**Kick-off: small two-finger angular air gripper**

Builders of small assembly machines want a two-finger angular air gripper for picking light parts off feeders and fixtures. It bolts to a robot wrist or slide, and the user screws shaped jaws to its fingers. We plan 20,000 a year at a works cost of no more than €50, assembled and tested.

**Performance at 0.5 MPa**
- Closing moment of 0.70 N m per finger, which is 35 N at 20 mm from the finger's pivot.
- Hollow parts are held from inside: at least 25 N outward at the same point.
- Each finger swings from 15° outside parallel to 5° inside.
- 180 cycles a minute. The user must be able to set finger speed on the gripper itself.

**Supply and surroundings**
- Filtered air at 0.1 to 0.6 MPa without a lubricator; −10 to 60 °C.

**Size and mass**
- Grippers stand side by side at 32 mm pitch, so no thicker than 31 mm.
- No more than 60 mm wide and 90 mm long in any position, adjusters included, jaws and air fittings excluded.
- No more than 200 g.

**Must fit**
- Base: two M5 screws 32 mm apart, 8.5 mm in front of centre, and a 21 H9 locating recess 1.5 mm deep.
- Both broad faces: two M5 screws 30 mm apart, 29 mm above the base.
- One narrow face: two M5 screws 18.6 mm apart, 35 mm above the base.
- Jaws: two M4 threads through each finger in the gripping direction, 9 mm apart, the first 5 mm from the tip.
- Air: two M5 ports.
- Our position switches: a lengthwise groove in each narrow face, 5 mm at the mouth and 6.2 mm round inside. They need up to 2.8 mT.

**Our shop**
We make small pneumatic components. We cannot grind holes under 3 mm, and one person assembles each unit at a bench with hand tools.

The designer's answer:

## What 0.70 N m asks of a 31 mm thickness

I allow a quarter of the force for friction in seals, pivots and rollers. Each finger then needs 0.70 / 0.75 = 0.93 N m from the air. If a piston rod on the centreline pulls two arms 10 mm long, that is 2 × 0.93 / 0.010 = 187 N.

The rod cannot be thin. Its end must fork round both arms: a 6.8 mm slot and two 1.8 mm cheeks make 10.4 mm, so the rod is 11 mm nominal. I keep 3.8 mm of wall in front of and behind the bore.

| Layout | Size at the required moment | Result |
|---|---|---|
| One piston, 10 mm arms | 374 mm² of ring needs a 24.4 mm bore; with walls, 32.0 mm thick | over 31 mm; a bore open to the base would also cut away the 21 mm recess |
| One piston in a 20 mm bore, longer arms | 110 N needs 17 mm arms; with 11 mm outside each pivot for the shaft's locking screw and 8 mm of adjuster, 64 mm wide | over 60 mm |
| Two pistons in line on one rod | a fixed partition and a fixed rod cover bring three more seals and a second closing passage | more leak paths, and the pivots carry the whole 220 N pull |
| Two pistons pushed apart in one 20 mm bore | spends length, where 90 mm leaves room: 27.6 mm thick, 78.9 mm long | chosen |

Closing air enters between the pistons. The inner one goes down and pulls the fingers' inner arms. The outer one is a sleeve on the rod; it goes up and lifts the fingers' outer heels. The sleeve also closes the bore, so no fixed rod cover is needed.

## Moment at each finger

The ring between bore and rod is π/4 × (20² − 10.95²) = 220 mm², or 110 N per piston at 0.5 MPa.

- **Closing:** 110 / 2 × (10 + 7.2) mm = 0.95 N m, or 0.71 N m after friction. The combined lever is shortest with the fingers parallel, so this is the worst position.
- **Opening:** the full bore gives 157 N. 157 / 2 × 10 mm = 0.78 N m, or 0.59 N m after friction: 29 N at 20 mm.

A return spring would save a port. For 25 N outward it would have to push with 133 N at the rod, which closing would then have to overcome. Air therefore drives both ways.

The opposed pistons also spare the pivots. In closing at 0.6 MPa each arm is pulled down with 66 N and each heel lifted with 66 N. The two cancel, and the shaft carries about the 57 N grip reaction.

## Two arms on one pin

Both arms must reach the same centre pin. Each is 2.7 mm thick and set 0.3 mm off the finger's middle, so the two pass 0.6 mm apart. Turning one finger half round gives the other side, so one casting serves both.

Each arm ends in an open 5 mm fork round its own 4.96 mm roller. The roller takes up the change of radius during the swing, from 10.0 to 10.35 mm. A pair of links would do the same with more pins and more play.

The piston stroke is 10 × (tan 15° + tan 5°) = 3.55 mm.

## From sleeve to heel

A U-shaped steel yoke lies on the sleeve's shoulder and carries the lift out to x = ±17.2 mm. It pushes against the shoulder in both directions, so its circlip only keeps it in place. Its 9 mm arms stand in the body's 10 mm cross slot, which keeps it from turning.

A 6.5 mm roller in each heel runs on the yoke's end and stands 0.75 mm proud of the heel's underside. Its pin needs a ground hole, which we can't make under 3 mm, so I use a bought 1/8 inch dowel.

## Where the swing ends

Opening ends when the pistons meet. The pair can't rise together, because that would turn each finger both ways at once. Closing ends on a bumper between the inner piston and the end cap. It lands 0.22 mm early and is meant to be squeezed by that amount at 0.5 MPa.

## Air paths, speed and switches

Both ports are on the left narrow face. The closing port leads straight between the pistons. The opening port leads down a drilling, past a tapered needle, to the room above the cap. That room fills in opening and vents in closing, so one needle slows both strokes. Separate settings would need a second one.

At 1.25 turns the needle opens 0.14 mm², for an estimated 70 mm/s. Two strokes then take 2 × 3.55 / 70 = 0.10 s of the 0.33 s cycle.

A magnet ring on the inner piston trips the switches. There is no wiring in the gripper; switch leads leave along the grooves.

At 0.1 MPa the opening force is only 31 N. I use greased low-friction packings, with an estimated breakaway drag of 16 N at the pin.

## Materials and processes

| Piece | Material | Process and what it asks |
|---|---|---|
| Body | aluminium 6063-T6 | extrusion with the switch grooves in its profile; machined, hard anodised, bore polished |
| Finger | alloy steel 42CrMo4 | investment cast, machined, hardened to 45 HRC, ground; fork flanks run past the roller before the round root |
| Inner and outer piston | aluminium 6061-T6 | turned, hard anodised; fork milled |
| Yoke | stainless steel 420 | stamped and bent from 2 mm strip, hardened, ends ground to one height |
| Pivot shaft | stainless steel 420 | cut on a header, hardened, centreless ground |
| Centre pin | stainless steel 420 | turned, hardened, ground |
| Rollers | bearing steel 100Cr6 | turned, hardened, ground |
| End cap | aluminium 6061-T6 | turned, anodised |
| Bumper | TPU | moulded, snaps into the piston |
| Needle and housing | brass C360 | turned, nickel plated |

The body holds about 36 cm³. Die-cast zinc would need less machining but would weigh about 240 g in that piece alone.

The cost aim decides the finger's process. Milling 40,000 a year from bar would cut the offset arm and heel pocket out of solid steel; casting leaves only holes and fitting faces.

Bought parts are the seals, magnet, circlips, E-ring, heel dowels, set screws, lock nut and the ball that plugs the drilling.

## Assembly by one person

1. Press in the ball; fit the cap and its circlip from below.
2. Fit seals and yoke to the sleeve, and magnet, seal and bumper to the inner piston. Slide the sleeve over the rod.
3. Start the centre pin in the front cheek and feed it through one roller at a time; add the E-ring.
4. Lower the piston unit in from the top.
5. Pin a roller into each finger's heel. Hook the finger's fork over its centre roller, push in the shaft and tighten its set screw.
6. Screw in the needle unit, set it and lock it.

For service, the shafts push out through the body and the piston unit lifts out of the top.

## Check against the brief

| Target | Verdict |
|---|---|
| 0.70 N m closing | to be tested; 0.71 N m if friction takes a quarter, so almost no reserve |
| 25 N outward | to be tested; 29 N on the same allowance |
| 15° out, 5° in | 15° met by geometry; 5° to be tested, as it depends on the bumper's stiffness |
| 180 cycles a minute | to be tested |
| Speed set on the gripper | met, both strokes together |
| 0.1 to 0.6 MPa, no lubricator | to be tested |
| −10 to 60 °C | to be tested |
| 31 mm thick | met, 27.6 mm |
| 60 mm wide | met, 50.1 mm with fingers open and needle fully out |
| 90 mm long | met, 78.9 mm at the highest point of the swing |
| 200 g | met, 180 g |
| Mounting, jaws, ports, grooves | met as drawn: base M5 32 mm apart, 8.5 mm in front of centre, recess 21 H9 and 1.5 mm deep; broad faces M5 30 mm apart, 29 mm up; right face M5 18.6 mm apart, 35 mm up; jaws M4 9 mm apart, 5 mm from the tip; two M5 ports; grooves 5 mm at the mouth, 6.2 mm inside |
| Switch field of 2.8 mT | to be tested; estimated 3.3 mT on the groove's axis |
| €50 | open, not costed: piece prices, assembly and test time must be added up before release; extruded body, one cast finger for both sides and shared piston seals serve it |
| Holes ground, bench assembly | met; smallest ground hole 3 mm |

Grip is lost when the air is vented, and a part that then flies off a moving wrist can hurt someone. The instructions therefore call for a double pilot-operated check valve in the user's two air lines, close to the gripper. Each line also gets a hand vent between valve and gripper, to let trapped air out before anyone frees a part by hand or takes the gripper apart. Tests with this valve are still to be done before release: they must show that the gripper keeps hold of a part, gripped from outside and from inside, with the supply cut, and still opens at 0.1 MPa.

I accept two weak spots. The top is open, with no wiper against dirt. At 0.1 MPa the bumper is barely squeezed, so the fingers stop near 4° inside. The switch field has little margin and isn't settled: if it measures under 2.8 mT, warm or cold, the piston needs a stronger magnet before release.

design.py (build123d, millimetres) builds the pieces and their assembly, and ends with product, the parts list, where each made piece names the folder of its shop programs. Its other words: bodies: what moves as one, the first standing still; joins: how the copies of a body hold; joints: a tree, each at 0 in the pose drawn; after: joints that move first; holds_by: the pair that keeps a setting, or hand, or load; flexible: thin and springy; stops: copies that meet at the end of a range; loops: pins that close a linkage; followers: pushed along until they touch; order: each copy with the way it comes from, and how far; show: about six seconds of the product at work; stands: false if it is held, hung or bolted down; mounted: what a wall, door or bench holds; comes_out: pulls right out; along: threaded on before the wire is fixed; yearly: how many are made in a year; spec: the ratings, loads, sizes and flows of such a product; turn: leaves its place by turning; aside: pushed off its place meanwhile; drives: what moves each axis; tools: tool points with their payload.

FILE: design.py
"""Two-finger angular air gripper, 20 mm bore, double acting, with two pistons.

Opening air passes the speed needle and lifts the inner piston, whose centre pin raises the fingers' forks.
Closing air enters between the pistons: the inner one pulls the forks down and the outer one lifts the heels.
"""
from math import ceil, cos, pi, radians, sin, tan

from build123d import *


# Threads: major diameter, pitch, tap drill
M5 = (5, 0.8, 4.2)
M5_FINE = (5, 0.5, 4.5)
M4 = (4, 0.7, 3.3)
M2_5 = (2.5, 0.45, 2.05)
DRILL_POINT = 140
EDGE = 0.3  # broken edges and the mouths of holes
SMALL_EDGE = 0.2
SEAL_LEAD = 30  # degrees, at the top of the cylinder bore and the mouth of the locating recess
HARD_COAT = 0.025  # hard anodising; half grows outward, so a diameter changes by this much

# Body
BODY_W, BODY_T, BODY_H = 42, 27.6, 55.2
BODY_CORNER_R = 0.5
BORE = 20
MOUTH_D = 21.5
SLOT_W, SLOT_FLOOR = 10, 36.5
SWITCH_W, SWITCH_ROUND_D, SWITCH_ROUND_DEPTH = 5, 6.2, 3.8
SWITCH_ROUND_X = BODY_W / 2 - SWITCH_ROUND_DEPTH
RECESS_D, RECESS_BAND, RECESS_DEPTH = 21, 0.052, 1.5  # locating recess, 21 H9 after anodising
RECESS_LEAD = 0.6
CLIP_GROOVE_D, CLIP_GROOVE_W = 22, 1.1  # DIN 472 for a 21 bore
PIVOT_X, PIVOT_Z, PIVOT_D = 10, 50.7, 4
PIVOT_MOUTH = 0.4
FACE_HOLE_X, FACE_HOLE_Z, FACE_HOLE_D = 15, 29, 4.3
FACE_THREAD_DEPTH = 8
BASE_HOLE_X, BASE_HOLE_Y, BASE_THREAD_DEPTH = 16, -8.5, 10
SIDE_HOLE_Y, SIDE_HOLE_Z, SIDE_THREAD_DEPTH = 9.3, 35, 8
TAP_ROOM = 2.5  # drilled beyond a blind thread
SET_SCREW_Y = 9.4
SET_THREAD_DEPTH, SET_DRILL_DEPTH = 10.4, 11.6
PORT_Y, PORT_Z = 7.5, 21.7  # M5 x 0.8 air ports: the rear one opens, the front one shuts
PORT_THREAD_DEPTH, PORT_DEPTH = 5, 10
SHUT_PASSAGE_D, SEAT_D, PASSAGE_DEPTH = 1.5, 1.2, 15.4
RISER_X, RISER_D = -12.6, 2  # joins the opening port to the needle's chamber
BALL_D, BALL_SEAT_D, BALL_SEAT_DEPTH, BALL_Z = 2.5, 2.45, 3, 1.6  # the ball seals metal to metal in its reamed seat
NEEDLE_Y, NEEDLE_Z = 7, 7.5
CHAMBER_THREAD_DEPTH, CHAMBER_DEPTH = 7.3, 10
GASKET_SEAT_D, GASKET_SEAT_DEPTH = 5.25, 1.2

# Finger: origin on the pivot, x outward, z toward the tip
OPEN_ANGLE, SHUT_ANGLE = 15, -5
FINGER_T, FINGER_W, FINGER_L = 8, 9.92, 28
FINGER_EDGE = 0.35
JAW_HOLE_FROM_TIP, JAW_HOLE_PITCH = 5, 9
JAW_HOLE_Z = [FINGER_L - JAW_HOLE_FROM_TIP - k * JAW_HOLE_PITCH for k in range(2)]
HUB_R = 4
RELIEF_Z, RELIEF_R = 7.2, 0.8  # 45 degree relief above the hub
ARM_L, ARM_HALF_H, ARM_T, ARM_Y = 12, 5, 2.7, 0.3
ARM_ROOT_R, ARM_END_R, ARM_EDGE_R = 2, 1.5, 0.3
ARM_KNEE_X, ARM_BLEND_R = -7, 0.5
FORK_W, FORK_ROOT_X, FORK_LEAD = 5, -9, 0.4  # the ground flanks run 1 past the roller's innermost place
HEEL_L, HEEL_R = 9.7, 1
HEEL_ARM = 7.2  # pivot to heel roller, which runs on the middle of the yoke's end
HEEL_BLEND_R = 1  # from the hub to the heel's level underside, which stays over 0.6 clear of the yoke when shut
HEEL_POCKET_X, HEEL_POCKET_TOP, HEEL_POCKET_W, HEEL_POCKET_R = 3.5, 3.7, 4.6, 0.8
HEEL_PIN_D, HEEL_PIN_L = 3.18, 9.5  # 1/8 x 3/8 dowel, pressed into a ground hole and captive in the slot
HEEL_PIN_HOLE = HEEL_PIN_D - 0.012  # H6, a light press, since the heel's eyes are thin and hard
HEEL_ROLLER_D, HEEL_ROLLER_BORE, HEEL_ROLLER_L = 6.5, 3.3, 4

# Pivot shaft: plain, so that the cheek backs it straight opposite its set screw
SHAFT_D, SHAFT_L = PIVOT_D - 0.04, 27.2
SET_SCREW_L, SET_SCREW_KEY = 8, 2

# Sliding seals: greased low-friction pneumatic packings, drawn at their free size; bore and rod are polished to Ra 0.4
PISTON_GROOVE_D, PISTON_GROOVE_W = 14, 2.5  # double-acting packing 20 x 14 x 2.24
PISTON_SEAL_ID, PISTON_SEAL_OD, PISTON_SEAL_W, PISTON_SEAL_WAIST, PISTON_SEAL_BEAD = 13.8, 20.3, 2.24, 1, 1.1
ROD_GROOVE_D, ROD_GROOVE_W = 15, 3.2  # U-cup 11 x 15 x 2.8
ROD_SEAL_ID, ROD_SEAL_OD, ROD_SEAL_W, ROD_SEAL_LIP, ROD_SEAL_FLARE = 10.6, 15.4, 2.8, 0.5, 0.35
# The cap's O-ring stands still and is squeezed by 20%
CAP_SEAL_ID, CAP_CORD, CAP_GROOVE_D, CAP_GROOVE_W = 18, 1.5, 18.6, 2

# Inner piston with its forked rod: origin on its underside
PISTON_D, PISTON_L = BORE - 0.1, 9
PISTON_SEAL_Z = 1.2
MAGNET_Z, MAGNET_GROOVE_W = 4.7, 3.2
MAGNET_OD, MAGNET_ID, MAGNET_L, MAGNET_SPLIT = 19.5, 13, 3, 0.5  # trips the switches in the side grooves
ROD_BORE = 11.05
ROD_D = ROD_BORE - 0.1  # 11 f8 after anodising
PIN_HEIGHT, ROD_TOP = 41.4, 44.5
CLEVIS_D, CLEVIS_W, CHEEK_W = 10.4, 6.8, 7.5  # the forked head passes inside the rod seal's lip without touching it
CLEVIS_DEPTH, CLEVIS_LEAD, CHEEK_RUN_OUT_R = 10.5, 0.3, 2
RAMP_TOP, RAMP_ANGLE = ROD_TOP - CLEVIS_DEPTH - 0.5, 15  # below the slot, a cone opens the lip to the rod's size
RAMP_L = (ROD_D - CLEVIS_D) / 2 / tan(radians(RAMP_ANGLE))
BUMPER_D, BUMPER_L, BEAD_D, BEAD_L = 9.9, 2.8, 10.8, 0.85
BUMPER_SEAT_D, BUMPER_SEAT_DEPTH, BEAD_GROOVE_D, BEAD_GROOVE_W = 10, 2, 11, 1

# Centre pin: origin under its head
PIN_BORE = 3
PIN_MOUTH = 0.5  # lead-in of the front cheek's hole, in which the head lies
PIN_D, PIN_L = PIN_BORE - 0.04, 12.1
PIN_HEAD_D, PIN_HEAD_L, PIN_HEAD_R = 3.5, 1.2, 0.8
PIN_SEAT_Y = PIN_MOUTH - (PIN_HEAD_D - PIN_BORE) / 2 - CLEVIS_D / 2
PIN_GROOVE_Z, PIN_GROOVE_D, PIN_GROOVE_W = 10.35, 2.3, 0.65  # DIN 6799 size 2.3
E_RING_OD, E_RING_T = 6, 0.6
CENTRE_ROLLER_D, CENTRE_ROLLER_L = FORK_W - 0.04, 3.3

# Outer piston: origin on its stop boss
BOSS_D, BOSS_L = 14, 1.6
SLEEVE_L = 16.2
SLEEVE_SEAL_Z, ROD_SEAL_Z = 3.2, 8.5
COLLAR_D, COLLAR_L = 13.9, 4.4
COLLAR_GROOVE_D, COLLAR_GROOVE_W = 13.4, 1.1  # DIN 471 for a 14 shaft

# Yoke: origin on its underside
YOKE_W, YOKE_SPAN, YOKE_H = 9, 36.4, 8.4
YOKE_T, YOKE_BEND_R, YOKE_RING_D, YOKE_HOLE_D, YOKE_NECK_R = 2, 3, 20, 14.1, 1.5
YOKE_CLIP_OD, YOKE_CLIP_OFFSET, YOKE_CLIP_GAP = 16.8, 0.4, 1
YOKE_CLIP_LUG_D, YOKE_CLIP_EYE_D, YOKE_CLIP_EYE_X, YOKE_CLIP_EYE_Y = 3.2, 1.7, 2, 8.3

# End cap and circlip
CAP_D, CAP_L, CAP_SEAL_Z, CAP_PLAY = RECESS_D - 0.1, 3.8, 0.9, 0.2
CAP_BOSS_D, CAP_BOSS_L = 12, 1.55  # the bumper lands 0.22 early, which is what it gives at 0.5 MPa
CLIP_T, CLIP_ID, CLIP_OFFSET, CLIP_GAP = 1, 18.2, 0.5, 3.6
CLIP_LUG_D, CLIP_EYE_D, CLIP_EYE_X, CLIP_EYE_Y = 4, 2, 3.7, 7.5

# Speed needle: the housing's origin is on its shoulder, the needle's on its slotted end; z points into the body
HOUSING_AF, HOUSING_HEX_L = 6, 2.4
HOUSING_SPIGOT_L, HOUSING_NECK_D = 6.5, 4.3
HOUSING_BORE, HOUSING_BORE_Z = 2.8, 1.6
GASKET_ID, GASKET_CORD = 4.2, 0.6
NUT_AF, NUT_L = 5, 2
NEEDLE_OUT = 5.8
NEEDLE_SLOT_W, NEEDLE_SLOT_DEPTH = 0.5, 0.8
NEEDLE_TURNS_IN, NEEDLE_TURNS_OUT = 1.25, 5  # from its setting: in to the seat, out to the housing's shoulder
NEEDLE_L, NEEDLE_STEM_L = 17, NEEDLE_OUT + HOUSING_BORE_Z + NEEDLE_TURNS_OUT * M2_5[1]
NEEDLE_RELIEF_D, NEEDLE_RELIEF_W = 1.8, 1.1
NEEDLE_HEAD_D, NEEDLE_HEAD_L = HOUSING_BORE - 0.06, 2.6
NEEDLE_GROOVE_Z, NEEDLE_GROOVE_D, NEEDLE_GROOVE_W = NEEDLE_STEM_L + 0.6, 1.85, 0.8
NEEDLE_SEAL_ID, NEEDLE_CORD = 1.8, 0.6
# The taper stays in its seat for four turns and opens about 0.11 mm2 a turn; as set, 0.14 mm2 gives about 70 mm/s
NEEDLE_TAPER = 8  # degrees included
NEEDLE_TAPER_Z = NEEDLE_STEM_L + NEEDLE_HEAD_L
NEEDLE_SEAT_Z = NEEDLE_OUT + CHAMBER_DEPTH - NEEDLE_TURNS_IN * M2_5[1]  # where it has the seat's size
NEEDLE_ROOT_D, NEEDLE_TIP_D = (SEAT_D + 2 * (NEEDLE_SEAT_Z - z) * tan(radians(NEEDLE_TAPER / 2)) for z in (NEEDLE_TAPER_Z, NEEDLE_L))

# Heights and strokes that follow, with the fingers open
CAP_Z = RECESS_DEPTH + CLIP_T
CAP_SEAT_DEPTH = CAP_Z + CAP_L + CAP_PLAY
PIN_Z = PIVOT_Z + PIVOT_X * tan(radians(OPEN_ANGLE))
PISTON_Z = PIN_Z - PIN_HEIGHT
STROKE = PIVOT_X * (tan(radians(OPEN_ANGLE)) - tan(radians(SHUT_ANGLE)))
HEEL_X = PIVOT_X + HEEL_ARM * cos(radians(OPEN_ANGLE))
HEEL_Z = PIVOT_Z - HEEL_ARM * sin(radians(OPEN_ANGLE))
YOKE_Z = HEEL_Z - HEEL_ROLLER_D / 2 - YOKE_H
SLEEVE_Z = YOKE_Z - SLEEVE_L
SLEEVE_STROKE = HEEL_ARM * (sin(radians(OPEN_ANGLE)) - sin(radians(SHUT_ANGLE)))

ON_BASE = (Align.CENTER, Align.CENTER, Align.MIN)


def round_step(d, z, length, mode=Mode.ADD):
    """A diameter on the z axis, from z upward."""
    with Locations((0, 0, z)):
        Cylinder(d / 2, length, align=ON_BASE, mode=mode)


def ring_section(inner_d, outer_d, z, width):
    """The section of a groove or ring about the z axis."""
    with BuildSketch(Plane.XZ) as section:
        with Locations((inner_d / 2, z)):
            Rectangle((outer_d - inner_d) / 2, width, align=Align.MIN)
    return section.sketch


def rims(part, d, *heights):
    """The circular edges of diameter d at these heights."""
    return [e for e in part.edges().filter_by(GeomType.CIRCLE)
            if abs(2 * e.radius - d) < 1e-4 and any(abs(e.arc_center.Z - z) < 1e-4 for z in heights)]


def point_length(d):
    """How far a drill's point runs ahead of its full diameter."""
    return d / 2 / tan(radians(DRILL_POINT / 2))


def holes(mouths, inward, d, depth, mouth=0.0, pointed=False):
    """Holes from these points along inward, with a 90 degree mouth and a flat or pointed end."""
    entry = [(d / 2, mouth), (d / 2 + mouth, 0)] if mouth else [(d / 2, 0)]
    with BuildSketch(Plane.XZ) as section:
        Polygon((0, 0), *entry[::-1], (d / 2, depth), (0, depth + pointed * point_length(d)), align=None)
    cutter = revolve(section.sketch, Axis.Z, mode=Mode.PRIVATE)
    with Locations(*[Plane(at, z_dir=inward).location for at in mouths]):
        add(cutter, mode=Mode.SUBTRACT)


def tapped_holes(mouths, inward, thread, thread_depth, drill_depth):
    holes(mouths, inward, thread[2], drill_depth, pointed=True)
    holes(mouths, inward, thread[0], thread_depth, EDGE)


def body_section():
    """The extruded outline, with a switch groove along each narrow face."""
    with BuildSketch() as section:
        Rectangle(BODY_W, BODY_T)
        with PolarLocations(SWITCH_ROUND_X, 2):
            Circle(SWITCH_ROUND_D / 2, mode=Mode.SUBTRACT)
            Rectangle(SWITCH_ROUND_DEPTH, SWITCH_W, align=(Align.MIN, Align.CENTER), mode=Mode.SUBTRACT)
        fillet([v for v in section.vertices() if abs(v.Y) > 1], BODY_CORNER_R)
    return section.sketch


def make_body():
    left, right, front, back = -BODY_W / 2, BODY_W / 2, -BODY_T / 2, BODY_T / 2
    lead = tan(radians(SEAL_LEAD))
    with BuildPart() as body:
        with BuildSketch():
            RectangleRounded(BODY_W, BODY_T, BODY_CORNER_R)
        extrude(amount=BODY_H)
        chamfer(body.edges().group_by(Axis.Z)[0] + body.edges().group_by(Axis.Z)[-1], EDGE)
        extrude(body_section(), amount=BODY_H, mode=Mode.INTERSECT)
        # Cylinder bore, open mouth and finger slot
        round_step(BORE, 0, BODY_H, Mode.SUBTRACT)
        holes([(0, 0, BODY_H)], (0, 0, -1), MOUTH_D, BODY_H - SLOT_FLOOR, EDGE)
        with Locations((0, 0, SLOT_FLOOR)):
            Box(BODY_W, SLOT_W, BODY_H, align=ON_BASE, mode=Mode.SUBTRACT)
            Cone(BORE / 2, RECESS_D / 2, (RECESS_D - BORE) / 2 / lead, align=(Align.CENTER, Align.CENTER, Align.MAX), mode=Mode.SUBTRACT)
        # Locating recess, cap seat and circlip groove
        round_step(RECESS_D, 0, CAP_SEAT_DEPTH, Mode.SUBTRACT)
        Cone(RECESS_D / 2 + RECESS_LEAD * lead, RECESS_D / 2, RECESS_LEAD, align=ON_BASE, mode=Mode.SUBTRACT)
        revolve(ring_section(BORE, CLIP_GROOVE_D, RECESS_DEPTH, CLIP_GROOVE_W), Axis.Z, mode=Mode.SUBTRACT)
        # Pivot holes and their set screws
        for y, inward in ((front, (0, 1, 0)), (back, (0, -1, 0))):
            holes([(s * PIVOT_X, y, PIVOT_Z) for s in (-1, 1)], inward, PIVOT_D, BODY_T / 2, PIVOT_MOUTH)
        tapped_holes([(left, SET_SCREW_Y, PIVOT_Z)], (1, 0, 0), M4, SET_THREAD_DEPTH, SET_DRILL_DEPTH)
        tapped_holes([(right, SET_SCREW_Y, PIVOT_Z)], (-1, 0, 0), M4, SET_THREAD_DEPTH, SET_DRILL_DEPTH)
        # Mounting holes: through the broad faces, in the base and in the right face
        holes([(s * FACE_HOLE_X, front, FACE_HOLE_Z) for s in (-1, 1)], (0, 1, 0), FACE_HOLE_D, BODY_T)
        for y, inward in ((front, (0, 1, 0)), (back, (0, -1, 0))):
            holes([(s * FACE_HOLE_X, y, FACE_HOLE_Z) for s in (-1, 1)], inward, M5[0], FACE_THREAD_DEPTH, EDGE)
        tapped_holes([(s * BASE_HOLE_X, BASE_HOLE_Y, 0) for s in (-1, 1)], (0, 0, 1), M5, BASE_THREAD_DEPTH, BASE_THREAD_DEPTH + TAP_ROOM)
        tapped_holes([(right, s * SIDE_HOLE_Y, SIDE_HOLE_Z) for s in (-1, 1)], (-1, 0, 0), M5, SIDE_THREAD_DEPTH, SIDE_THREAD_DEPTH + TAP_ROOM)
        # Ports; the shutting one leads straight between the pistons
        tapped_holes([(left, s * PORT_Y, PORT_Z) for s in (-1, 1)], (1, 0, 0), M5, PORT_THREAD_DEPTH, PORT_DEPTH)
        holes([(left, -PORT_Y, PORT_Z)], (1, 0, 0), SHUT_PASSAGE_D, PASSAGE_DEPTH)
        # Needle chamber: gasket seat, thread, flat floor and the seat hole into the lower room
        for d, depth in ((GASKET_SEAT_D, GASKET_SEAT_DEPTH), (M5_FINE[0], CHAMBER_THREAD_DEPTH), (M5_FINE[2], CHAMBER_DEPTH), (SEAT_D, PASSAGE_DEPTH)):
            holes([(left, NEEDLE_Y, NEEDLE_Z)], (1, 0, 0), d, depth, SMALL_EDGE)
        # Riser from the base through the chamber to the opening port, with the seat of its plug
        holes([(RISER_X, PORT_Y, 0)], (0, 0, 1), RISER_D, PORT_Z)
        holes([(RISER_X, PORT_Y, 0)], (0, 0, 1), BALL_SEAT_D, BALL_SEAT_DEPTH, EDGE)
    return body.part


def heel_pocket(length):
    """The room of the heel roller, open outward and downward."""
    with BuildPart() as pocket:
        with Locations((HEEL_POCKET_X, 0, HEEL_POCKET_TOP)):
            Box(length, HEEL_POCKET_W, 2 * ARM_HALF_H, align=(Align.MIN, Align.CENTER, Align.MAX))
        fillet(pocket.edges() - pocket.edges().group_by(Axis.X)[-1], HEEL_POCKET_R)
    return pocket.part


def finger_form(fork_w):
    """The bell crank without its holes."""
    half, nose_r = FINGER_T / 2, HEEL_L - HEEL_ARM
    with BuildPart() as finger:
        # Bar, hub and heel
        with BuildSketch(Plane.XZ) as outline:
            Polygon((-half, FINGER_L), (-half, RELIEF_Z), (0, RELIEF_Z - half), (0, -nose_r), (HEEL_ARM, -nose_r), (HEEL_L, 0),
                    (HEEL_L, ARM_HALF_H), (half, ARM_HALF_H), (half, FINGER_L), align=None)
            Circle(HUB_R)
            with Locations((HEEL_ARM, 0)):
                Circle(nose_r)
            fillet([v for v in outline.vertices() if abs(v.Y - ARM_HALF_H) < 1e-4], HEEL_R)
            fillet(outline.vertices().sort_by_distance((0, HUB_R, 0))[0], RELIEF_R)
            fillet(outline.vertices().sort_by_distance((HUB_R, -nose_r, 0))[0], HEEL_BLEND_R)
        extrude(amount=FINGER_W / 2, both=True)
        chamfer(finger.edges().filter_by(Axis.Y).group_by(Axis.Z)[-1], FINGER_EDGE)
        chamfer(finger.edges().group_by(Axis.Y)[0] + finger.edges().group_by(Axis.Y)[-1], FINGER_EDGE)
        bar = finger.part
        # Forked inner arm, set to one side so that it passes the other finger's
        with BuildSketch(Plane.XZ.offset(-ARM_Y)) as arm:
            Polygon((-ARM_L, ARM_HALF_H), (-ARM_L, -ARM_HALF_H), (ARM_KNEE_X, -ARM_HALF_H), (0, -HUB_R), (0, RELIEF_Z),
                    (-half, RELIEF_Z), (-half, ARM_HALF_H), align=None)
            fillet(arm.vertices().sort_by_distance((-half, ARM_HALF_H, 0))[0], ARM_ROOT_R)
            fillet(arm.vertices().group_by(Axis.X)[0], ARM_END_R)
            with Locations((FORK_ROOT_X - ARM_L / 2, 0)):
                SlotCenterToCenter(ARM_L, fork_w, mode=Mode.SUBTRACT)
            chamfer(arm.vertices().sort_by_distance((-ARM_L, 0, 0))[:2], FORK_LEAD)
        extrude(amount=-ARM_T)
        for y in (ARM_Y, ARM_Y + ARM_T):
            flank = finger.faces().filter_by(Axis.Y).filter_by_position(Axis.Y, y - 0.01, y + 0.01)
            fillet([e for e in flank.edges() if bar.distance_to(e @ 0.5) < 1e-3], ARM_BLEND_R)
        fillet([e for e in finger.edges().filter_by(Axis.X) if abs(e.center().Z - ARM_HALF_H) < 1e-4 and e.center().X < 0], ARM_EDGE_R)
        add(heel_pocket(HEEL_L), mode=Mode.SUBTRACT)
    return finger.part


def make_finger():
    with BuildPart() as finger:
        add(finger_form(FORK_W))
        for s in (-1, 1):
            holes([(0, s * FINGER_W / 2, 0)], (0, -s, 0), PIVOT_D, FINGER_W, EDGE)
            holes([(HEEL_ARM, s * FINGER_W / 2, 0)], (0, -s, 0), HEEL_PIN_HOLE, FINGER_W / 2, SMALL_EDGE)
            holes([(s * FINGER_T / 2, 0, z) for z in JAW_HOLE_Z], (-s, 0, 0), M4[0], FINGER_T, SMALL_EDGE)
    return finger.part


def make_pivot_shaft():
    with BuildPart() as shaft:
        round_step(SHAFT_D, 0, SHAFT_L)
        chamfer(rims(shaft, SHAFT_D, 0, SHAFT_L), EDGE)
    return shaft.part


def make_inner_piston():
    with BuildPart() as piston:
        round_step(PISTON_D, 0, PISTON_L)
        round_step(ROD_D, 0, RAMP_TOP - RAMP_L)
        with Locations((0, 0, RAMP_TOP - RAMP_L)):
            Cone(ROD_D / 2, CLEVIS_D / 2, RAMP_L, align=ON_BASE)
        round_step(CLEVIS_D, RAMP_TOP, ROD_TOP - RAMP_TOP)
        chamfer(rims(piston, PISTON_D, 0, PISTON_L) + rims(piston, CLEVIS_D, ROD_TOP), EDGE)
        fillet(rims(piston, ROD_D, PISTON_L), EDGE)
        revolve(ring_section(PISTON_GROOVE_D, BORE, PISTON_SEAL_Z, PISTON_GROOVE_W), Axis.Z, mode=Mode.SUBTRACT)
        revolve(ring_section(MAGNET_ID, BORE, MAGNET_Z, MAGNET_GROOVE_W), Axis.Z, mode=Mode.SUBTRACT)
        holes([(0, 0, 0)], (0, 0, 1), BUMPER_SEAT_D, BUMPER_SEAT_DEPTH, EDGE)
        round_step(BEAD_GROOVE_D, BUMPER_SEAT_DEPTH - BEAD_GROOVE_W, BEAD_GROOVE_W, Mode.SUBTRACT)
        # Clevis for the two arms, with a lead-in for the rollers and blunted cheeks
        half, floor = CLEVIS_W / 2, ROD_TOP - CLEVIS_DEPTH
        with BuildSketch(Plane.YZ):
            Polygon((0, floor), (half, floor), (half, ROD_TOP - CLEVIS_LEAD), (half + CLEVIS_LEAD, ROD_TOP), (0, ROD_TOP), align=None)
            mirror(about=Plane.YZ)
        extrude(amount=CLEVIS_D, both=True, mode=Mode.SUBTRACT)
        with BuildSketch(Plane.XZ):
            with Locations(*[(s * (CHEEK_W / 2 + CHEEK_RUN_OUT_R), ROD_TOP) for s in (-1, 1)]):
                SlotOverall(2 * CLEVIS_DEPTH, 2 * CHEEK_RUN_OUT_R, rotation=90)
        extrude(amount=CLEVIS_D, both=True, mode=Mode.SUBTRACT)
        for s, mouth in ((-1, PIN_MOUTH), (1, EDGE)):
            holes([(0, s * CLEVIS_D / 2, PIN_HEIGHT)], (0, -s, 0), PIN_BORE, CLEVIS_D / 2, mouth)
    return piston.part


def make_outer_piston():
    """A sleeve on the rod, which closes the bore; the yoke lies on its shoulder, under a circlip."""
    top = SLEEVE_L + COLLAR_L
    with BuildPart() as sleeve:
        round_step(BOSS_D, 0, BOSS_L)
        round_step(PISTON_D, BOSS_L, SLEEVE_L - BOSS_L)
        round_step(COLLAR_D, SLEEVE_L, COLLAR_L)
        round_step(ROD_BORE, 0, top, Mode.SUBTRACT)
        chamfer(rims(sleeve, PISTON_D, BOSS_L, SLEEVE_L) + rims(sleeve, ROD_BORE, 0, top) + rims(sleeve, COLLAR_D, top), EDGE)
        revolve(ring_section(PISTON_GROOVE_D, BORE, SLEEVE_SEAL_Z, PISTON_GROOVE_W), Axis.Z, mode=Mode.SUBTRACT)
        revolve(ring_section(ROD_D, ROD_GROOVE_D, ROD_SEAL_Z, ROD_GROOVE_W), Axis.Z, mode=Mode.SUBTRACT)
        revolve(ring_section(COLLAR_GROOVE_D, BORE, SLEEVE_L + YOKE_T, COLLAR_GROOVE_W), Axis.Z, mode=Mode.SUBTRACT)
    return sleeve.part


def yoke_plan(length):
    """A ring with two arms, so long over all."""
    with BuildSketch() as plan:
        Circle(YOKE_RING_D / 2)
        Rectangle(length, YOKE_W)
        fillet([v for v in plan.vertices() if abs(v.X) < YOKE_RING_D / 2], YOKE_NECK_R)
        Circle(YOKE_HOLE_D / 2, mode=Mode.SUBTRACT)
    return plan.sketch


def make_yoke():
    """A U of strip, on whose two ends the heel rollers run."""
    with BuildPart() as yoke:
        with BuildSketch(Plane.XZ) as section:
            Rectangle(YOKE_SPAN, YOKE_H, align=(Align.CENTER, Align.MIN))
            with Locations((0, YOKE_T)):
                Rectangle(YOKE_SPAN - 2 * YOKE_T, YOKE_H, align=(Align.CENTER, Align.MIN), mode=Mode.SUBTRACT)
            fillet(section.vertices().group_by(Axis.Y)[1], YOKE_BEND_R)
            fillet(section.vertices().group_by(Axis.Y)[0], YOKE_BEND_R + YOKE_T)
        extrude(amount=YOKE_RING_D, both=True)
        extrude(yoke_plan(BODY_W), amount=YOKE_H, mode=Mode.INTERSECT)
    return yoke.part


def make_centre_pin():
    with BuildPart() as pin:
        round_step(PIN_HEAD_D, -PIN_HEAD_L, PIN_HEAD_L)
        round_step(PIN_D, 0, PIN_L)
        fillet(rims(pin, PIN_HEAD_D, -PIN_HEAD_L), PIN_HEAD_R)
        chamfer(rims(pin, PIN_D, PIN_L), EDGE)
        revolve(ring_section(PIN_GROOVE_D, PIN_BORE, PIN_GROOVE_Z, PIN_GROOVE_W), Axis.Z, mode=Mode.SUBTRACT)
    return pin.part


def roller(d, bore, length):
    with BuildPart() as ring:
        round_step(d, 0, length)
        round_step(bore, 0, length, Mode.SUBTRACT)
        chamfer(rims(ring, d, 0, length) + rims(ring, bore, length), SMALL_EDGE)
    return ring.part


def make_centre_roller():
    return roller(CENTRE_ROLLER_D, PIN_BORE, CENTRE_ROLLER_L)


def make_heel_roller():
    return roller(HEEL_ROLLER_D, HEEL_ROLLER_BORE, HEEL_ROLLER_L)


def make_end_cap():
    with BuildPart() as cap:
        round_step(CAP_D, 0, CAP_L)
        round_step(CAP_BOSS_D, CAP_L, CAP_BOSS_L)
        chamfer(rims(cap, CAP_D, 0, CAP_L) + rims(cap, CAP_BOSS_D, CAP_L + CAP_BOSS_L), SMALL_EDGE)
        revolve(ring_section(CAP_GROOVE_D, RECESS_D, CAP_SEAL_Z, CAP_GROOVE_W), Axis.Z, mode=Mode.SUBTRACT)
    return cap.part


def make_bumper():
    """Its bead snaps into the groove of the piston's recess."""
    with BuildPart() as bumper:
        round_step(BUMPER_D, 0, BUMPER_L)
        round_step(BEAD_D, BUMPER_L - BEAD_L, BEAD_L)
        chamfer(rims(bumper, BEAD_D, BUMPER_L), EDGE)
    return bumper.part


def hexagon(across_flats, z, length):
    """A hexagon whose corners are turned off at 30 degrees on both faces."""
    flat, corner = across_flats / 2, across_flats / 2 / cos(radians(30))
    face, outside = flat - 0.05, corner + 0.05
    drop = (outside - face) * tan(radians(30))
    with BuildPart() as head:
        with BuildSketch(Plane.XY.offset(z)):
            RegularPolygon(corner, 6)
        extrude(amount=length)
        with BuildSketch(Plane.XZ):
            Polygon((0, z), (face, z), (outside, z + drop), (outside, z + length - drop), (face, z + length), (0, z + length), align=None)
        revolve(axis=Axis.Z, mode=Mode.INTERSECT)
    return head.part


def make_needle_housing():
    with BuildPart() as housing:
        add(hexagon(HOUSING_AF, -HOUSING_HEX_L, 2 * HOUSING_HEX_L))
        split(bisect_by=Plane.XY, keep=Keep.BOTTOM)
        round_step(HOUSING_NECK_D, 0, GASKET_SEAT_DEPTH)
        round_step(M5_FINE[0], GASKET_SEAT_DEPTH, HOUSING_SPIGOT_L - GASKET_SEAT_DEPTH)
        chamfer(rims(housing, M5_FINE[0], HOUSING_SPIGOT_L), EDGE)
        round_step(M2_5[0], -HOUSING_HEX_L, HOUSING_HEX_L + HOUSING_BORE_Z, Mode.SUBTRACT)
        holes([(0, 0, HOUSING_SPIGOT_L)], (0, 0, -1), HOUSING_BORE, HOUSING_SPIGOT_L - HOUSING_BORE_Z, SMALL_EDGE)
    return housing.part


def make_needle():
    """Its head is wider than its thread, so it can't be screwed or blown out of the housing."""
    with BuildPart() as needle:
        round_step(M2_5[0], 0, NEEDLE_STEM_L - NEEDLE_RELIEF_W)
        chamfer(rims(needle, M2_5[0], 0), EDGE)
        round_step(NEEDLE_RELIEF_D, NEEDLE_STEM_L - NEEDLE_RELIEF_W, NEEDLE_RELIEF_W)
        round_step(NEEDLE_HEAD_D, NEEDLE_STEM_L, NEEDLE_HEAD_L)
        chamfer(rims(needle, NEEDLE_HEAD_D, NEEDLE_TAPER_Z), SMALL_EDGE)
        with Locations((0, 0, NEEDLE_TAPER_Z)):
            Cone(NEEDLE_ROOT_D / 2, NEEDLE_TIP_D / 2, NEEDLE_L - NEEDLE_TAPER_Z, align=ON_BASE)
        revolve(ring_section(NEEDLE_GROOVE_D, HOUSING_BORE, NEEDLE_GROOVE_Z, NEEDLE_GROOVE_W), Axis.Z, mode=Mode.SUBTRACT)
        Box(HOUSING_BORE, NEEDLE_SLOT_W, NEEDLE_SLOT_DEPTH, align=ON_BASE, mode=Mode.SUBTRACT)
    return needle.part


def make_lock_nut():
    with BuildPart() as nut:
        add(hexagon(NUT_AF, 0, NUT_L))
        round_step(M2_5[0], 0, NUT_L, Mode.SUBTRACT)
    return nut.part


def make_set_screw():
    with BuildPart() as screw:
        round_step(M4[0], -SET_SCREW_L, SET_SCREW_L)
        chamfer(rims(screw, M4[0], -SET_SCREW_L), 0.12 * M4[0])
        with BuildSketch():
            RegularPolygon(SET_SCREW_KEY / 2, 6, major_radius=False)
        extrude(amount=-1.5 * SET_SCREW_KEY, mode=Mode.SUBTRACT)
    return screw.part


def make_heel_pin():
    with BuildPart() as pin:
        round_step(HEEL_PIN_D, 0, HEEL_PIN_L)
        chamfer(rims(pin, HEEL_PIN_D, 0, HEEL_PIN_L), SMALL_EDGE)
    return pin.part


def make_e_ring():
    """Three lugs bear in the groove; it is open toward +x."""
    throat = 0.84 * PIN_GROOVE_D
    with BuildPart() as ring:
        with BuildSketch():
            Circle(E_RING_OD / 2)
            Circle(PIN_GROOVE_D / 2, mode=Mode.SUBTRACT)
            Polygon((0, -throat / 2), (E_RING_OD / 2, -PIN_GROOVE_D / 2), (E_RING_OD / 2, PIN_GROOVE_D / 2), (0, throat / 2), align=None, mode=Mode.SUBTRACT)
            with PolarLocations(PIN_GROOVE_D / 2, 2, start_angle=120, angular_range=240):
                Circle(PIN_GROOVE_D / 3, mode=Mode.SUBTRACT)
        extrude(amount=E_RING_T)
    return ring.part


def make_circlip():
    with BuildPart() as clip:
        with BuildSketch():
            Circle(CLIP_GROOVE_D / 2)
            with Locations((0, CLIP_OFFSET)):
                Circle(CLIP_ID / 2, mode=Mode.SUBTRACT)
            with Locations((-CLIP_EYE_X, CLIP_EYE_Y), (CLIP_EYE_X, CLIP_EYE_Y)):
                Circle(CLIP_LUG_D / 2)
                Circle(CLIP_EYE_D / 2, mode=Mode.SUBTRACT)
            Rectangle(CLIP_GAP, CLIP_GROOVE_D, align=(Align.CENTER, Align.MIN), mode=Mode.SUBTRACT)
        extrude(amount=CLIP_T)
    return clip.part


def make_yoke_clip():
    with BuildPart() as clip:
        with BuildSketch():
            with Locations((0, -YOKE_CLIP_OFFSET)):
                Circle(YOKE_CLIP_OD / 2)
            Circle(COLLAR_GROOVE_D / 2, mode=Mode.SUBTRACT)
            with Locations((-YOKE_CLIP_EYE_X, YOKE_CLIP_EYE_Y), (YOKE_CLIP_EYE_X, YOKE_CLIP_EYE_Y)):
                Circle(YOKE_CLIP_LUG_D / 2)
                Circle(YOKE_CLIP_EYE_D / 2, mode=Mode.SUBTRACT)
            Rectangle(YOKE_CLIP_GAP, YOKE_CLIP_OD, align=(Align.CENTER, Align.MIN), mode=Mode.SUBTRACT)
        extrude(amount=CLIP_T)
    return clip.part


def make_magnet():
    """Split, so that it opens over the piston's land."""
    with BuildPart() as magnet:
        revolve(ring_section(MAGNET_ID, MAGNET_OD, 0, MAGNET_L), Axis.Z)
        Box(MAGNET_SPLIT, MAGNET_OD, MAGNET_L, align=(Align.CENTER, Align.MIN, Align.MIN), mode=Mode.SUBTRACT)
    return magnet.part


def make_piston_seal():
    """Two rounded beads on a thin waist, which gives easily; the origin is in its middle."""
    root, crown = PISTON_SEAL_ID / 2, PISTON_SEAL_OD / 2
    with BuildPart() as seal:
        with BuildSketch(Plane.XZ):
            with Locations((root + PISTON_SEAL_BEAD / 2, 0), (crown - PISTON_SEAL_BEAD / 2, 0)):
                Ellipse(PISTON_SEAL_BEAD / 2, PISTON_SEAL_W / 2)
            with Locations(((root + crown) / 2, 0)):
                Rectangle(crown - root - PISTON_SEAL_BEAD, PISTON_SEAL_WAIST)
        revolve(axis=Axis.Z)
    return seal.part


def make_rod_seal():
    """Its lips stand on z = 0 and face the closing air."""
    inner, outer = ROD_SEAL_ID / 2, ROD_SEAL_OD / 2
    with BuildPart() as seal:
        with BuildSketch(Plane.XZ) as section:
            Polygon((inner, 0), (inner + ROD_SEAL_LIP, 0), ((inner + outer) / 2, ROD_SEAL_W - ROD_SEAL_LIP), (outer - ROD_SEAL_LIP, 0), (outer, 0),
                    (outer - ROD_SEAL_FLARE, ROD_SEAL_W), (inner + ROD_SEAL_FLARE, ROD_SEAL_W), align=None)
            fillet(section.vertices().group_by(Axis.Y)[1], EDGE)
        revolve(axis=Axis.Z)
    return seal.part


def make_o_ring(bore, cord):
    with BuildPart() as ring:
        Torus((bore + cord) / 2, cord / 2)
    return ring.part


def make_plug_ball():
    with BuildPart() as ball:
        Sphere(BALL_D / 2)
    return ball.part

if __name__ == "__main__":
    finger, pivot_shaft, set_screw = make_finger(), make_pivot_shaft(), make_set_screw()
    heel_roller, heel_pin, centre_roller = make_heel_roller(), make_heel_pin(), make_centre_roller()
    piston_seal = make_piston_seal()
    to_back, to_front, to_right = Rot(-90, 0, 0), Rot(90, 0, 0), Rot(0, 90, 0)
    fingers_at = [Rot(0, 0, turn) * Pos(PIVOT_X, 0, PIVOT_Z) * Rot(0, OPEN_ANGLE, 0) for turn in (0, 180)]
    pin_at = Pos(0, PIN_SEAT_Y, PIN_Z) * to_back
    housing_at = Pos(-BODY_W / 2, NEEDLE_Y, NEEDLE_Z) * to_right
    needle_at = housing_at * Pos(0, 0, -NEEDLE_OUT)
    assembly = Compound(children=[
        Location() * make_body(),  # Body-1
        *[at * finger for at in fingers_at],  # Finger
        *[at * Pos(HEEL_ARM, HEEL_ROLLER_L / 2, 0) * to_front * heel_roller for at in fingers_at],  # Heel roller
        *[at * Pos(HEEL_ARM, HEEL_PIN_L / 2, 0) * to_front * heel_pin for at in fingers_at],  # Heel pin
        *[Pos(s * PIVOT_X, -SHAFT_L / 2, PIVOT_Z) * to_back * pivot_shaft for s in (1, -1)],  # Pivot shaft
        *[Pos(s * (PIVOT_X + SHAFT_D / 2 + SET_SCREW_L), SET_SCREW_Y, PIVOT_Z) * Rot(0, s * 90, 0) * set_screw for s in (1, -1)],  # Set screw
        Pos(0, 0, PISTON_Z) * make_inner_piston(),  # Inner piston-1
        Pos(0, 0, PISTON_Z + PISTON_SEAL_Z + PISTON_GROOVE_W / 2) * piston_seal,  # Piston seal-1
        Pos(0, 0, PISTON_Z + MAGNET_Z) * make_magnet(),  # Magnet-1
        Pos(0, 0, PISTON_Z + BUMPER_SEAT_DEPTH - BUMPER_L) * make_bumper(),  # Bumper-1
        pin_at * make_centre_pin(),  # Centre pin-1
        *[Pos(0, s * CLEVIS_W / 4 + CENTRE_ROLLER_L / 2, PIN_Z) * to_front * centre_roller for s in (1, -1)],  # Centre roller
        pin_at * Pos(0, 0, PIN_GROOVE_Z) * Rot(0, 0, 90) * make_e_ring(),  # E-ring-1
        Pos(0, 0, SLEEVE_Z) * make_outer_piston(),  # Outer piston-1
        Pos(0, 0, SLEEVE_Z + SLEEVE_SEAL_Z + PISTON_GROOVE_W / 2) * piston_seal,  # Piston seal-2
        Pos(0, 0, SLEEVE_Z + ROD_SEAL_Z + ROD_GROOVE_W - ROD_SEAL_W) * make_rod_seal(),  # Rod seal-1
        Pos(0, 0, YOKE_Z) * make_yoke(),  # Yoke-1
        Pos(0, 0, YOKE_Z + YOKE_T) * make_yoke_clip(),  # Yoke clip-1
        Pos(0, 0, CAP_Z) * make_end_cap(),  # End cap-1
        Pos(0, 0, CAP_Z + CAP_SEAL_Z + CAP_GROOVE_W / 2) * make_o_ring(CAP_SEAL_ID, CAP_CORD),  # Cap seal-1
        Pos(0, 0, CAP_Z - CLIP_T) * make_circlip(),  # Circlip-1
        Pos(RISER_X, PORT_Y, BALL_Z) * make_plug_ball(),  # Plug ball-1
        housing_at * make_needle_housing(),  # Needle housing-1
        housing_at * Pos(0, 0, GASKET_SEAT_DEPTH / 2) * make_o_ring(GASKET_ID, GASKET_CORD),  # Housing seal-1
        needle_at * make_needle(),  # Needle-1
        needle_at * Pos(0, 0, NEEDLE_GROOVE_Z + NEEDLE_GROOVE_W / 2) * make_o_ring(NEEDLE_SEAL_ID, NEEDLE_CORD),  # Needle seal-1
        housing_at * Pos(0, 0, -HOUSING_HEX_L - NUT_L) * make_lock_nut(),  # Lock nut-1
    ])

SWING = SHUT_ANGLE - OPEN_ANGLE
NEEDLE_SHUT, NEEDLE_OPEN = 360 * NEEDLE_TURNS_IN, -360 * NEEDLE_TURNS_OUT
NUT_RANGE = 360 * ceil((NEEDLE_OUT - HOUSING_HEX_L) / M2_5[1])
UP, DOWN, LEFT, RIGHT, FRONT, BACK = [0, 0, 1], [0, 0, -1], [-1, 0, 0], [1, 0, 0], [0, -1, 0], [0, 1, 0]
SIDES = (("right", 1), ("left", -1))
RATED_MPA = 0.5
RING_FORCE = RATED_MPA * pi / 4 * (BORE ** 2 - ROD_D ** 2)
CLOSING_FORCE = RING_FORCE * (1 + SLEEVE_STROKE / STROKE)  # both pistons, referred to the centre pin
GRIP_L = 20  # pivot to the rated gripping point
GRIP_X, GRIP_Z = PIVOT_X + GRIP_L * sin(radians(OPEN_ANGLE)), PIVOT_Z + GRIP_L * cos(radians(OPEN_ANGLE))

product = {
    "name": "Two-finger pneumatic angular gripper, 20 mm bore",
    "yearly": 20000,
    "pieces": {
        "Body": {"folder": "body", "material": "aluminium 6063-T6", "finish": "#d4d7d2 anodised aluminium", "threads": [
            {"male": False, "d": M5_FINE[0], "pitch": M5_FINE[1], "from": [GASKET_SEAT_DEPTH - BODY_W / 2, NEEDLE_Y, NEEDLE_Z],
             "to": [CHAMBER_THREAD_DEPTH - BODY_W / 2, NEEDLE_Y, NEEDLE_Z]}]},
        # The machined casting is quenched and tempered right through to 45 HRC, then ground
        "Finger": {"folder": "finger", "material": "alloy steel 42CrMo4", "finish": "#4a4866 blackened steel"},
        "Pivot shaft": {"folder": "pivot_shaft", "material": "stainless steel 420", "finish": "stainless steel"},
        "Inner piston": {"folder": "inner_piston", "material": "aluminium 6061-T6", "finish": "anodised aluminium"},
        "Outer piston": {"folder": "outer_piston", "material": "aluminium 6061-T6", "finish": "anodised aluminium"},
        "Yoke": {"folder": "yoke", "material": "stainless steel 420", "finish": "stainless steel"},
        "Centre pin": {"folder": "centre_pin", "material": "stainless steel 420", "finish": "stainless steel"},
        "Centre roller": {"folder": "centre_roller", "material": "bearing steel 100Cr6", "finish": "steel"},
        "Heel roller": {"folder": "heel_roller", "material": "bearing steel 100Cr6", "finish": "steel"},
        "End cap": {"folder": "end_cap", "material": "aluminium 6061-T6", "finish": "anodised aluminium"},
        "Bumper": {"folder": "bumper", "material": "TPU", "finish": "#c9a45c plastic"},
        "Needle housing": {"folder": "needle_housing", "material": "brass C360", "finish": "nickel", "threads": [
            {"male": True, "d": M5_FINE[0], "pitch": M5_FINE[1], "from": [0, 0, GASKET_SEAT_DEPTH], "to": [0, 0, HOUSING_SPIGOT_L]},
            {"male": False, "d": M2_5[0], "pitch": M2_5[1], "from": [0, 0, -HOUSING_HEX_L], "to": [0, 0, HOUSING_BORE_Z]}]},
        "Needle": {"folder": "needle", "material": "brass C360", "finish": "nickel", "threads": [
            {"male": True, "d": M2_5[0], "pitch": M2_5[1], "from": [0, 0, 0], "to": [0, 0, NEEDLE_STEM_L - NEEDLE_RELIEF_W]}]},
        "Lock nut": {"bought": "ISO4032 M2.5", "finish": "nickel"},
        "Set screw": {"bought": f"ISO4026 M4x{SET_SCREW_L}"},
        "E-ring": {"bought": f"DIN6799 {PIN_GROOVE_D}"},
        "Circlip": {"bought": "internal circlip DIN 472 21 x 1", "material": "spring steel", "finish": "blackened steel", "grams": 1, "flexible": True},
        "Yoke clip": {"bought": "external circlip DIN 471 14 x 1", "material": "spring steel", "finish": "blackened steel", "grams": 0.7, "flexible": True},
        "Heel pin": {"bought": "dowel pin ASME B18.8.2 1/8 x 3/8, hardened and ground", "material": "bearing steel 100Cr6", "finish": "steel", "grams": 0.59},
        "Plug ball": {"bought": f"BALL {BALL_D}"},
        "Magnet": {"bought": f"split rubber-bonded ferrite piston magnet ring {MAGNET_OD} x {MAGNET_ID} x {MAGNET_L}, anisotropic, axially magnetised",
                   "material": "rubber NBR", "finish": "black rubber", "grams": 1.8},
        "Piston seal": {"bought": "low-friction double-acting pneumatic piston seal 20 x 14 x 2.24, greased", "material": "rubber NBR", "finish": "black rubber", "grams": 0.3},
        "Rod seal": {"bought": "pneumatic U-cup lip seal 11 x 15 x 2.8, greased", "material": "rubber NBR", "finish": "black rubber", "grams": 0.2},
        "Cap seal": {"bought": f"ORING {CAP_SEAL_ID}x{CAP_CORD}", "material": "rubber NBR"},
        "Housing seal": {"bought": f"ORING {GASKET_ID}x{GASKET_CORD}", "material": "rubber NBR"},
        "Needle seal": {"bought": f"ORING {NEEDLE_SEAL_ID}x{NEEDLE_CORD}", "material": "rubber NBR"},
    },
    "bodies": {
        "frame": ["Body-1"],
        "inner piston": ["Inner piston-1", "Piston seal-1", "Magnet-1", "Bumper-1", "Centre pin-1", "E-ring-1"],
        "outer piston": ["Outer piston-1", "Piston seal-2", "Rod seal-1", "Yoke-1", "Yoke clip-1"],
        "right finger": ["Finger-1", "Heel pin-1"],
        "left finger": ["Finger-2", "Heel pin-2"],
        "right centre roller": ["Centre roller-1"],
        "left centre roller": ["Centre roller-2"],
        "right heel roller": ["Heel roller-1"],
        "left heel roller": ["Heel roller-2"],
        "needle": ["Needle-1", "Needle seal-1"],
        "lock nut": ["Lock nut-1"],
    },
    # The set screws (1.4 N m) and the needle housing (0.5 N m) also have threadlocker on their threads
    "joins": [
        ["Heel pin-1", "Finger-1", "press"],
        ["Heel pin-2", "Finger-2", "press"],
        ["Plug ball-1", "Body-1", "press"],
        ["Bumper-1", "Inner piston-1", "snap"],
    ],
    "joints": [
        {"name": "stroke", "type": "slide", "on": "frame", "moves": "inner piston", "at": [0, 0, PISTON_Z + PISTON_L / 2], "axis": UP, "range": [-STROKE, 0]},
        {"name": "right swing", "type": "hinge", "on": "frame", "moves": "right finger", "at": [PIVOT_X, 0, PIVOT_Z], "axis": BACK, "range": [SWING, 0]},
        {"name": "left swing", "type": "hinge", "on": "frame", "moves": "left finger", "at": [-PIVOT_X, 0, PIVOT_Z], "axis": FRONT, "range": [SWING, 0]},
        {"name": "counterstroke", "type": "slide", "on": "frame", "moves": "outer piston", "at": [0, 0, SLEEVE_Z + SLEEVE_L / 2], "axis": UP, "range": [0, SLEEVE_STROKE]},
        *[{"name": f"{side} {place} roll", "type": "hinge", "on": carrier, "moves": f"{side} {place} roller", "at": at, "axis": BACK}
          for side, s in SIDES
          for place, carrier, at in (("centre", "inner piston", [0, s * CLEVIS_W / 4, PIN_Z]), ("heel", f"{side} finger", [s * HEEL_X, 0, HEEL_Z]))],
        {"name": "throttle", "type": "screw", "on": "frame", "moves": "needle", "at": [-BODY_W / 2, NEEDLE_Y, NEEDLE_Z], "axis": RIGHT, "pitch": M2_5[1],
         "range": [NEEDLE_OPEN, NEEDLE_SHUT], "after": {"lock": -NEEDLE_SHUT}, "holds_by": ["Lock nut-1", "Needle housing-1"]},
        {"name": "lock", "type": "screw", "on": "needle", "moves": "lock nut", "at": [-BODY_W / 2 - HOUSING_HEX_L, NEEDLE_Y, NEEDLE_Z], "axis": RIGHT, "pitch": M2_5[1],
         "range": [-NUT_RANGE, 0], "comes_out": True},
    ],
    "loops": [
        # The centre rollers run in the forks
        *[{"type": "slot", "between": [f"{side} finger", f"{side} centre roller"], "at": [0, s * CLEVIS_W / 4, PIN_Z], "axis": BACK,
           "along": [s * cos(radians(OPEN_ANGLE)), 0, -sin(radians(OPEN_ANGLE))]} for side, s in SIDES],
    ],
    "followers": [{"joint": "counterstroke", "between": ["Yoke-1", "Heel roller-1"], "toward": 1}],
    "stops": [
        {"joint": "stroke", "at": 0, "between": ["Inner piston-1", "Outer piston-1"]},
        {"joint": "stroke", "at": -STROKE, "between": ["Bumper-1", "End cap-1"]},
        {"joint": "throttle", "at": NEEDLE_SHUT, "between": ["Needle-1", "Body-1"]},
        {"joint": "throttle", "at": NEEDLE_OPEN, "between": ["Needle-1", "Needle housing-1"]},
        {"joint": "lock", "at": 0, "between": ["Lock nut-1", "Needle housing-1"]},
    ],
    # Supply: filtered air at 0.1 to 0.6 MPa from the host's 5/2 valve; the bare gripper has no electrics.
    # Rated is the full bore at 0.5 MPa, peak at 0.6 MPa. Before friction, opening gives each finger 157 / 2 N x 10 mm = 0.78 N m,
    # and closing, with 110 N on each piston, 110 / 2 N x (10 + 7.2) mm = 0.95 N m.
    # With a quarter lost to friction, that leaves the rated 0.70 N m in closing and 0.59 N m in opening.
    # At an estimated 0.05 N a mm, the greased packings drag 0.05 x pi x (20 + 0.7 x 20 + 1.7 x 11) = 8 N at the centre pin,
    # and twice that at breakaway; 0.1 MPa gives 31 N to open and 37 N to close.
    "drives": [{"joint": "stroke", "by": ["Body-1", "Inner piston-1"], "rated": 157, "peak": 188, "speed": 70, "brake": False}],
    "tools": [{"on": "Finger-1", "at": [GRIP_X, 0, GRIP_Z], "payload_kg": 0.24}],
    # Greased for life with lithium-soap mineral grease, NLGI 2, good from -20 to 110 C: 0.3 g on bore, rod, lands and all seals,
    # whose hollows hold a reserve, and 0.1 g on shafts, pins, rollers, forks and the yoke's ends, each before it is put in
    "order": [
        {"put": ["Body-1"]},
        {"put": ["Plug ball-1"], "from": DOWN, "travel": 10},
        {"group": "cap", "steps": [
            {"put": ["End cap-1"]},
            {"put": ["Cap seal-1"], "from": UP, "travel": 10}]},
        {"put": ["@cap"], "from": DOWN, "travel": 15},
        {"put": ["Circlip-1"], "from": DOWN, "travel": 10},
        {"group": "sleeve", "steps": [
            {"put": ["Outer piston-1"]},
            {"put": ["Rod seal-1"], "from": DOWN, "travel": 15},
            {"put": ["Piston seal-2"], "from": DOWN, "travel": 10},
            {"put": ["Yoke-1"], "from": UP, "travel": 10},
            {"put": ["Yoke clip-1"], "from": UP, "travel": 10}]},
        {"group": "piston unit", "steps": [
            {"put": ["Inner piston-1"]},
            {"put": ["Magnet-1"], "from": UP, "travel": 45},
            {"put": ["Piston seal-1"], "from": DOWN, "travel": 10},
            {"put": ["Bumper-1"], "from": DOWN, "travel": 10},
            {"put": ["@sleeve"], "from": UP, "travel": 40},
            # One hand feeds the pin in steps, the other brings the rollers: the pin waits in the front cheek for the
            # front roller, and carries that one while it waits for the rear roller
            {"put": ["Centre pin-1"], "from": FRONT, "travel": 20},
            *[{"put": [f"Centre roller-{n}"], "from": UP, "travel": 10, "aside": {"Centre pin-1": [0, tip_y - PIN_SEAT_Y - PIN_L, 0]}}
              for n, tip_y in ((2, -CLEVIS_W / 2), (1, 0))],
            {"put": ["E-ring-1"], "from": UP, "travel": 10}]},
        {"put": ["@piston unit"], "from": UP, "travel": 50},
        *[step for n, side, way, turn in ((1, RIGHT, FRONT, FRONT), (2, LEFT, BACK, BACK)) for step in (
            {"group": f"finger {n}", "steps": [
                {"put": [f"Finger-{n}"]},
                {"put": [f"Heel roller-{n}"], "from": DOWN, "travel": 10},
                {"put": [f"Heel pin-{n}"], "from": way, "travel": 15}]},
            # The fork slides level onto its roller, then the heel is let down on the yoke
            {"put": [f"@finger {n}"], "turn": {"at": [0, 0, PIN_Z], "axis": turn, "angle": OPEN_ANGLE}, "from": side, "travel": 30},
            {"put": [f"Pivot shaft-{n}"], "from": BACK, "travel": 30},
            {"put": [f"Set screw-{n}"], "from": side, "travel": 15})],
        {"group": "sealed needle", "steps": [
            {"put": ["Needle-1"]},
            {"put": ["Needle seal-1"], "from": RIGHT, "travel": 10}]},
        {"group": "needle unit", "steps": [
            {"put": ["Needle housing-1"]},
            {"put": ["Housing seal-1"], "from": RIGHT, "travel": 10},
            {"put": ["@sealed needle"], "from": RIGHT, "travel": 15},
            {"put": ["Lock nut-1"], "from": LEFT, "travel": 10}]},
        {"put": ["@needle unit"], "from": LEFT, "travel": 15},
    ],
    "show": [
        {"move": {"stroke": -STROKE}, "seconds": 1.5},
        {"move": {"stroke": 0}, "seconds": 1.5},
        {"move": {"stroke": -STROKE}, "seconds": 0.8},
        {"move": {"stroke": 0}, "seconds": 0.8},
        {"move": {"stroke": -STROKE}, "seconds": 0.7},
        {"move": {"stroke": 0}, "seconds": 0.7},
    ],
    "stands": False,  # in use it is bolted to a robot or slide
    "mounted": ["Body-1"],
    "spec": {
        "grams": 180,
        "size": [None, BODY_T, PIVOT_Z + FINGER_L],
        "mates": [["Body-1", "M5"], ["Body-1", "holes 30"], ["Body-1", "holes 32"], ["Body-1", "holes 18.6"], ["Finger-1", "M4"], ["Finger-1", "holes 9"]],
        "work": [{"drive": "stroke", "by": "fluid", "out": out, "travel": -SWING, "newtons": 700, "rated": round(CLOSING_FORCE / 2)}
                 for out in ("right swing", "left swing")],
        # The closing grip at 0.6 MPa, before friction
        "loads": [{"in": "Body-1", "bar": 6},
                  *[{"on": f"Finger-{n}", "newtons": 57, "way": [s, 0, 0], "at": [s * GRIP_X, 0, GRIP_Z]} for n, s in ((1, 1), (2, -1))]],
        "flows": [
            {"of": "air", "bar": 6, "in": [1 - BODY_W / 2, PORT_Y, PORT_Z], "out": [0, NEEDLE_Y, NEEDLE_Z + 1],
             "open": {"lock": -NEEDLE_SHUT, "throttle": NEEDLE_OPEN}, "shut": {"lock": -NEEDLE_SHUT, "throttle": NEEDLE_SHUT}, "bore": 0.8},
            {"of": "air", "bar": 6, "in": [1 - BODY_W / 2, -PORT_Y, PORT_Z], "out": [(BOSS_D + BORE) / 4, 0, PORT_Z], "bore": 1},
        ],
    },
}
